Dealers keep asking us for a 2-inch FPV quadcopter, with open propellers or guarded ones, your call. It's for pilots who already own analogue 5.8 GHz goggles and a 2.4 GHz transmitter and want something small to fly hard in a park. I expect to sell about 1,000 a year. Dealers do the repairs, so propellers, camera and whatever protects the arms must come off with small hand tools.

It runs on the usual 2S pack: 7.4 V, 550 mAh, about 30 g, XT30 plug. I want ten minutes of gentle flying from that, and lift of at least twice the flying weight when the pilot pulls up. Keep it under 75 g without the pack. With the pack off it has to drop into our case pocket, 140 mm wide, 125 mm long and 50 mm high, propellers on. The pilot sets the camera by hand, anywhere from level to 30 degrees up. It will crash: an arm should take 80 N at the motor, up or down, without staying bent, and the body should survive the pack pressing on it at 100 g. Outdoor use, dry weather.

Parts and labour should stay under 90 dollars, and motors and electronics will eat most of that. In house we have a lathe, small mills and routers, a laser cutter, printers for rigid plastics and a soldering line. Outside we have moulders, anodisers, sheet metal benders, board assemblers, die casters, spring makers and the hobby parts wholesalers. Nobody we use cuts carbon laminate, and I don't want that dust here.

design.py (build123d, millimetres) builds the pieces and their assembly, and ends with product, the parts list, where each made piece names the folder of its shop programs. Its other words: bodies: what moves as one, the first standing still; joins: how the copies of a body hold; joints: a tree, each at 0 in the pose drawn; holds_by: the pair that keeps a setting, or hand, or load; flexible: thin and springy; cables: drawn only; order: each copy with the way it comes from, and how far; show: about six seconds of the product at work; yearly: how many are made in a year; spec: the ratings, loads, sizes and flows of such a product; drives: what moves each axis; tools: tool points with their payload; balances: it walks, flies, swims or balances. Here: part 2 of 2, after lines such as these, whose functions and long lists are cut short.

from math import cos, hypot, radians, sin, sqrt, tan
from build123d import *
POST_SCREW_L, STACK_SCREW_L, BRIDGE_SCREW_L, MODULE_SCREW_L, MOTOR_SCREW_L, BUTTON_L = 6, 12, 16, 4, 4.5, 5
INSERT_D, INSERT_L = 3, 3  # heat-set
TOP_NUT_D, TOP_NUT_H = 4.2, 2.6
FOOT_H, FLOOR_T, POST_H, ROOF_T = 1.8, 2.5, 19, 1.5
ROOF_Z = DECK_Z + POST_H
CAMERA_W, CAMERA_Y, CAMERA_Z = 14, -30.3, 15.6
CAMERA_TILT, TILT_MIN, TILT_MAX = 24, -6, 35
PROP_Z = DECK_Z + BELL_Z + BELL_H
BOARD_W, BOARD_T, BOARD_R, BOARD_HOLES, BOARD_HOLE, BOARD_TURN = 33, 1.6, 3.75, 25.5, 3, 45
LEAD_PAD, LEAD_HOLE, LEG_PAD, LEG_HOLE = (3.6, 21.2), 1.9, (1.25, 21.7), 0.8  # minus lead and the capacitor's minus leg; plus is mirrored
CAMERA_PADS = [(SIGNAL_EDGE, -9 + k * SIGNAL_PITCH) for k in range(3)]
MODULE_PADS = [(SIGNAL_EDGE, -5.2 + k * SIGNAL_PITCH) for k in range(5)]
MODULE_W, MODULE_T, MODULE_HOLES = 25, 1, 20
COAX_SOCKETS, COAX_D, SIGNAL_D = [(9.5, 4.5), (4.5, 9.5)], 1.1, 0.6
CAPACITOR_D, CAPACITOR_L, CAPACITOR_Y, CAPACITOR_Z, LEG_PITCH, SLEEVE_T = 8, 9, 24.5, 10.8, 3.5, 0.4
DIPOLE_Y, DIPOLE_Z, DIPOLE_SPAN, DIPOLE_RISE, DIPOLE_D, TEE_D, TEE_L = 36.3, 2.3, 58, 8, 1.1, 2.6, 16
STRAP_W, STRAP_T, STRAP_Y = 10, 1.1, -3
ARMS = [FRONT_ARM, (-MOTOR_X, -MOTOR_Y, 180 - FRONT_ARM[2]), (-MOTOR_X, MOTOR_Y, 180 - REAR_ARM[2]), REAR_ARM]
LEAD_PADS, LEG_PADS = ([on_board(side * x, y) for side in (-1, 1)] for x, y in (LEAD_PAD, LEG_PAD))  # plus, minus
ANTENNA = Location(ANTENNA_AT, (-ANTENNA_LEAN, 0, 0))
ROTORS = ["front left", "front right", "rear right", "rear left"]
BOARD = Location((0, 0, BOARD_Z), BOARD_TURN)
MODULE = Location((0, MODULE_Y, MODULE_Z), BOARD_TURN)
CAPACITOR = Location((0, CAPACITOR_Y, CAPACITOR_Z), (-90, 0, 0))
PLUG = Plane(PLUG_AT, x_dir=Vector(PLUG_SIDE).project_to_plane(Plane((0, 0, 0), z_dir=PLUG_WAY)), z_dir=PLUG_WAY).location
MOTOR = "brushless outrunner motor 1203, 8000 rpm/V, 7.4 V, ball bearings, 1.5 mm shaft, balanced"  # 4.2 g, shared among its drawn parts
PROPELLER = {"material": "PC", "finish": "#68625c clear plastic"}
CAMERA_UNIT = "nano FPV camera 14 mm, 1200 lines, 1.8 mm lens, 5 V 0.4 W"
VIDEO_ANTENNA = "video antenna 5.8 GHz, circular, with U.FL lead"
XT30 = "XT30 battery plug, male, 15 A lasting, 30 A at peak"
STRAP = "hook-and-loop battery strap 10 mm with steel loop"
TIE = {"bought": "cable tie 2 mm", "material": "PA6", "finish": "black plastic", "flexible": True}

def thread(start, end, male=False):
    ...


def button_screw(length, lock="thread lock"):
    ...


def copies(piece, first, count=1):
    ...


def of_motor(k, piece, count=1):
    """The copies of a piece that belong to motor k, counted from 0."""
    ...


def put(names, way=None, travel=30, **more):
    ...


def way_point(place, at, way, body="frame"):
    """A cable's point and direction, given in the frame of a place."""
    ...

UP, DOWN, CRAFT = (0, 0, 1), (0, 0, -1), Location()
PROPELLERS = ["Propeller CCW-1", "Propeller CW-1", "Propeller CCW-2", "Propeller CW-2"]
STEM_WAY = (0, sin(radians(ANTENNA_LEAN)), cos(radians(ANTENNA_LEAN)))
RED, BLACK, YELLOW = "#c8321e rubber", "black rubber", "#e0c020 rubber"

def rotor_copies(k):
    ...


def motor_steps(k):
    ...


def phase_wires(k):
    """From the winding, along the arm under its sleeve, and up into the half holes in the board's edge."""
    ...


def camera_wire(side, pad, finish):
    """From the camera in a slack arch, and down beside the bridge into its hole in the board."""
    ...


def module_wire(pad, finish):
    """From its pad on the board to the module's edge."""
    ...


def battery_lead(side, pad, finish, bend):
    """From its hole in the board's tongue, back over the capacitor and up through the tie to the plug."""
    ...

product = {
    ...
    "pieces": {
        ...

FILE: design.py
        "Stator core": {"bought": MOTOR, "material": "electrical steel M270-35A", "finish": "#4a5a4c paint", "grams": 0.95},
        "Stator winding": {"bought": MOTOR, "material": "copper", "finish": "copper", "grams": 0.7},
        "Motor bell": {"bought": MOTOR, "material": "aluminium", "finish": "#d2940c anodised aluminium", "grams": 0.6},
        "Magnet ring": {"bought": MOTOR, "material": "neodymium", "finish": "nickel", "grams": 1.1},
        "Motor shaft": {"bought": MOTOR, "material": "stainless steel 420", "finish": "stainless steel", "grams": 0.2},
        "Propeller CCW": {"bought": "five-blade propeller 2 inch, anticlockwise, 1.5 mm push-fit T-mount", **PROPELLER},
        "Propeller CW": {"bought": "five-blade propeller 2 inch, clockwise, 1.5 mm push-fit T-mount", **PROPELLER},
        "Floor screw": button_screw(POST_SCREW_L),
        "Roof screw": {"bought": f"ISO4762 M2x{POST_SCREW_L}, thread lock", "finish": "blackened steel"},
        "Stack screw": button_screw(STACK_SCREW_L),
        "Bridge screw": button_screw(BRIDGE_SCREW_L),
        "Module screw": {"bought": f"ISO4762 M2x{MODULE_SCREW_L}, thread lock", "finish": "blackened steel"},
        "Bridge insert": {"bought": f"INSERT M2x{INSERT_L}", "finish": "brass"},
        "Motor screw": button_screw(MOTOR_SCREW_L),
        "Guard screw": button_screw(BUTTON_L),
        "Camera screw": button_screw(BUTTON_L, "nylon patch"),
        "Stack nut": {"bought": "ISO4032 M2", "finish": "blackened steel"},
        "Board nut": {"bought": "knurled nylon nut M2", "material": "PA6", "finish": "black plastic", "threads": [thread((0, 0, 0), (0, 0, TOP_NUT_H))]},
        "Grommet": {"bought": "silicone damping grommet M2", "material": "silicone", "finish": "#e8541c rubber"},
        "Radio module": {"bought": "2.4 GHz receiver and 5.8 GHz video transmitter module, 5 V 1.5 W", "material": "FR4", "finish": "#1c1e1a plastic", "grams": 2.8},
        "Camera": {"bought": CAMERA_UNIT, "material": "ABS", "finish": "black plastic", "grams": 3.4,
                   "threads": [thread((side * CAMERA_W / 2, 0, 0), (side * (CAMERA_W / 2 - BUTTON_L + 1), 0, 0)) for side in (1, -1)]},
        "Lens glass": {"bought": CAMERA_UNIT, "material": "glass", "finish": "#14161c glass", "grams": 0.2},
        "Capacitor": {"bought": "polymer electrolytic capacitor 470 uF 16 V, low ESR, 8 x 9", "material": "aluminium", "finish": "#3a3d3c paint", "grams": 0.8},
        "Capacitor sleeve": {"bought": "heat-shrink sleeve 10 mm", "material": "PVC", "finish": "#6b6f68 clear plastic", "flexible": True},
        "Antenna stem": {"bought": VIDEO_ANTENNA, "material": "PVC", "finish": "black plastic", "grams": 0.3},
        "Video antenna": {"bought": VIDEO_ANTENNA, "material": "ABS", "finish": "#72c13c plastic", "grams": 2},
        "Dipole antenna": {"bought": "T dipole antenna 2.4 GHz with U.FL lead", "material": "PVC", "finish": "black plastic", "grams": 0.5},
        "Tail tie": TIE,
        "Dipole tie": TIE,
        "Battery plug": {"bought": XT30, "material": "PA6", "finish": "#e0b63c plastic"},
        "Plug pin": {"bought": XT30, "material": "brass", "finish": "gold"},
        "Lead sleeve": {"bought": "heat-shrink sleeve 4 mm", "material": "PVC", "finish": "black rubber", "flexible": True},
        "Wire sleeve": {"bought": "smoky PVC wrapping tape 12.5 mm", "material": "PVC", "finish": "#6b6f68 clear plastic", "flexible": True},
        "Battery strap": {"bought": STRAP, "material": "fabric", "finish": "black fabric", "grams": 0.9},
        "Strap loop": {"bought": STRAP, "material": "steel", "finish": "zinc steel"},
    },
    "bodies": {"frame": ["Floor plate-1"], **{f"{name} rotor": [*rotor_copies(k), PROPELLERS[k]] for k, name in enumerate(ROTORS)},
               "camera": ["Camera-1", "Lens glass-1", *copies("Camera screw", 1, 2)]},
    "joins": [
        *([propeller, *of_motor(k, "Motor shaft"), "press"] for k, propeller in enumerate(PROPELLERS)),
        *([sleeve, "Floor plate-1", "glue"] for sleeve in copies("Wire sleeve", 1, 4)),
        ["Lens glass-1", "Camera-1", "glue"], ["Bridge insert-1", "Module bridge-1", "press"], ["Capacitor sleeve-1", "Dipole holder-1", "snap"],
        ["Capacitor sleeve-1", "Capacitor-1", "crimp"], ["Lead sleeve-1", "Plug pin-1", "crimp"], ["Lead sleeve-2", "Plug pin-2", "crimp"],  # shrunk on by heat
        *([holder, post, "press"] for holder in ("Tail holder-1", "Dipole holder-1") for post in copies("Post", 3, 2)),
        ["Antenna stem-1", "Tail holder-1", "press"], ["Tail tie-1", "Tail holder-1", "tie"],  # the tie holds the battery leads to the socket
        *([tie, held, "tie"] for tie in copies("Dipole tie", 1, 2) for held in ("Dipole holder-1", "Dipole antenna-1")),
        ["Battery strap-1", "Roof plate-1", "tie"],  # closed round the roof by its hooks and loops
    ],
    "joints": [
        *({"name": name, "type": "hinge", "on": "frame", "moves": f"{name} rotor", "at": [x, y, PROP_Z], "axis": [0, 0, 1]} for name, (x, y, _) in zip(ROTORS, ARMS)),
        {"name": "camera tilt", "type": "hinge", "on": "frame", "moves": "camera", "at": [0, CAMERA_Y, CAMERA_Z], "axis": [-1, 0, 0],
         "range": [TILT_MIN - CAMERA_TILT, TILT_MAX - CAMERA_TILT], "holds_by": ["Camera plate-1", "Camera-1"]},  # both plates clamp it
    ],
    # 1.2 mN m an ampere: 2.5 A lasting, 6.5 A at peak, at up to 48,000 rpm. With its propeller a motor hovers the craft at 2 mN m,
    # and lifts 100 g at 40,000 rpm, where the pack's sag holds it
    "drives": [{"joint": name, "by": of_motor(k, "Stator core") + of_motor(k, "Magnet ring"), "rated": 0.003, "peak": 0.008, "speed": 48000 * 6}
               for k, name in enumerate(ROTORS)],
    "tools": [{"on": "Roof plate-1", "at": [0, STRAP_Y, ROOF_Z + ROOF_T], "payload_kg": 0.03}],
    "balances": True,
    # Rails
    #   VBAT 7.4 V (8.4 full), 26 A at peak: 2S 550 mAh pack, by the XT30 plug, two 18 AWG leads and a 1 milliohm shunt; 470 uF on sleeved legs across the inlet
    #   5 V, 1 A: step-down converter on the flight board, behind a diode, or the USB socket; for camera, radio module and the spare serial socket
    #   3.3 V, 0.5 A: regulator on the flight board, for processor, sensors, display chip, log memory and the speed controllers
    # Each motor: its own bridge of six 12 A transistors (40 A pulsed) and a gate driver with 0.2 us of dead time, three 28 AWG wires;
    #   it brakes electrically, and its position is read from the back EMF. Its controller cuts the bridge when a stalled rotor gives none
    # Camera: 5 V, ground and video. Radio module: 5 V, ground, a serial pair and video; one coaxial lead to each antenna
    # Stop: the disarm switch of the transmitter or loss of signal shuts all bridges off; pulling the plug cuts the supply
    # There is no fuse and the pack has no cut-out, as on all such craft: the processor reads its voltage and current and warns the pilot
    # The board is cooled by the propellers' wash through the open sides
    "cables": [
        *(wire for k in range(4) for wire in phase_wires(k)),
        battery_lead(-1, LEAD_PADS[0], RED, way_point(CRAFT, (-3.3, 39.7, 24.3), (0, -0.2, 1))),
        battery_lead(1, LEAD_PADS[1], BLACK, way_point(CRAFT, (3.3, 39.6, 23), (0, 0.2, 1))),
        *({"d": LEG_HOLE, "finish": finish, "through": [way_point(CAPACITOR, (side * LEG_PITCH / 2, 0, 0), DOWN), way_point(BOARD, (*pad, BOARD_T), (-0.2, -0.2, -1))]}
          for side, pad, finish in zip((-1, 1), LEG_PADS, (RED, BLACK))),
        *(camera_wire(side, pad, finish) for side, pad, finish in zip((1, 0, -1), CAMERA_PADS, (RED, BLACK, YELLOW))),
        *(module_wire(pad, finish) for pad, finish in zip(MODULE_PADS, (RED, BLACK, "white rubber", "#2a6a3a rubber", YELLOW))),
        {"d": COAX_D, "finish": BLACK, "through": [way_point(MODULE, (*COAX_SOCKETS[0], MODULE_T + 1.3), (1, 1, 0)), way_point(CRAFT, (3.3, 19, 17), (-0.1, 1, 0)),
                                                   way_point(CRAFT, (0, 28, 16.3), (0, 1, 0)), way_point(CRAFT, (0, 32, 16.2), (0, 1, 0)), way_point(ANTENNA, (0, 0, 0), UP)]},
        {"d": COAX_D, "finish": BLACK, "through": [way_point(MODULE, (*COAX_SOCKETS[1], MODULE_T + 1.3), (0, 1, 0)), way_point(CRAFT, (-9.5, 18.5, 11), (0, 0.2, -1)),
                                                   way_point(CRAFT, (-5.5, 22.3, 5.6), (1, 0.5, -0.2)), way_point(CRAFT, (0, 27.5, 5.2), (0, 1, 0)), way_point(CRAFT, (0, 35.5, 5.2), (0, 1, 0)),
                                                   way_point(CRAFT, (0, DIPOLE_Y + 1, DIPOLE_Z + TEE_D / 2 - 0.4), (0, 0.2, -1))]},
    ],
    "order": [
        put(["Floor plate-1"]),
        *(step for k in range(4) for step in motor_steps(k)),
        put(copies("Stack screw", 1, 2) + copies("Bridge screw", 1, 2), DOWN), put(copies("Stack nut", 1, 4), UP),
        # The battery leads and the camera's plugged lead are soldered into the bare board on the bench, before its grommets; the XT30 goes on last
        {"group": "board", "steps": [put(["Flight board-1"]), put(copies("Grommet", 1, 4), UP)]},
        put(["@board"], UP), put(["Dipole holder-1"], UP),
        {"group": "capacitor", "steps": [put(["Capacitor-1"]), put(["Capacitor sleeve-1"], (0, 1, 0))]}, put(["@capacitor"], UP),
        # With the board still open from above, the capacitor's legs and the motor wires are soldered; only then are the wires taped down
        put(copies("Wire sleeve", 1, 4), in_place="wound"),
        {"group": "bridge", "steps": [put(["Module bridge-1"]), put(["Bridge insert-1"], UP)]},
        put(["@bridge"], UP), put(["Radio module-1"], UP), put(["Module screw-1"], UP), put(copies("Board nut", 1, 4), UP),
        put(copies("Post", 1, 4), UP), put(copies("Floor screw", 1, 4), DOWN),
        put(["Dipole antenna-1"], (0, 1, 0)), put(copies("Dipole tie", 1, 2), in_place="tied"),
        put(["Tail holder-1"], UP), put(["Antenna stem-1", "Video antenna-1"], STEM_WAY),
        {"group": "camera", "steps": [put(["Camera-1", "Lens glass-1"]), put(["Camera plate-1"], (1, 0, 0)), put(["Camera screw-1"], (1, 0, 0)),
                                      put(["Camera plate-2"], (-1, 0, 0)), put(["Camera screw-2"], (-1, 0, 0))]},
        put(["@camera"], UP), put(["Roof plate-1"], UP), put(copies("Roof screw", 1, 4), UP),
        put(["Battery strap-1", "Strap loop-1"], in_place="threaded"),
        {"group": "plug", "steps": [put(["Battery plug-1", *copies("Plug pin", 1, 2)]), put(copies("Lead sleeve", 1, 2), -PLUG.z_axis.direction, 10)]},
        put(["@plug"], PLUG.z_axis.direction), put(["Tail tie-1"], in_place="tied"),
        put(PROPELLERS, UP),
    ],
    "show": [
        {"move": {"camera tilt": 5 - CAMERA_TILT}, "seconds": 1},
        {"move": {"camera tilt": 6}, "seconds": 1},
        {"move": {name: 360 * (-1) ** k for k, name in enumerate(ROTORS)}, "seconds": 1.5},
        {"move": {name: 2520 * (-1) ** k for k, name in enumerate(ROTORS)}, "seconds": 3, "steady": True},
    ],
    "spec": {"grams": 68, "volts": 7.4, "watts": 25.4, "run_hours": 0.13, "rpm": 48000, "use": "outdoor"},
}
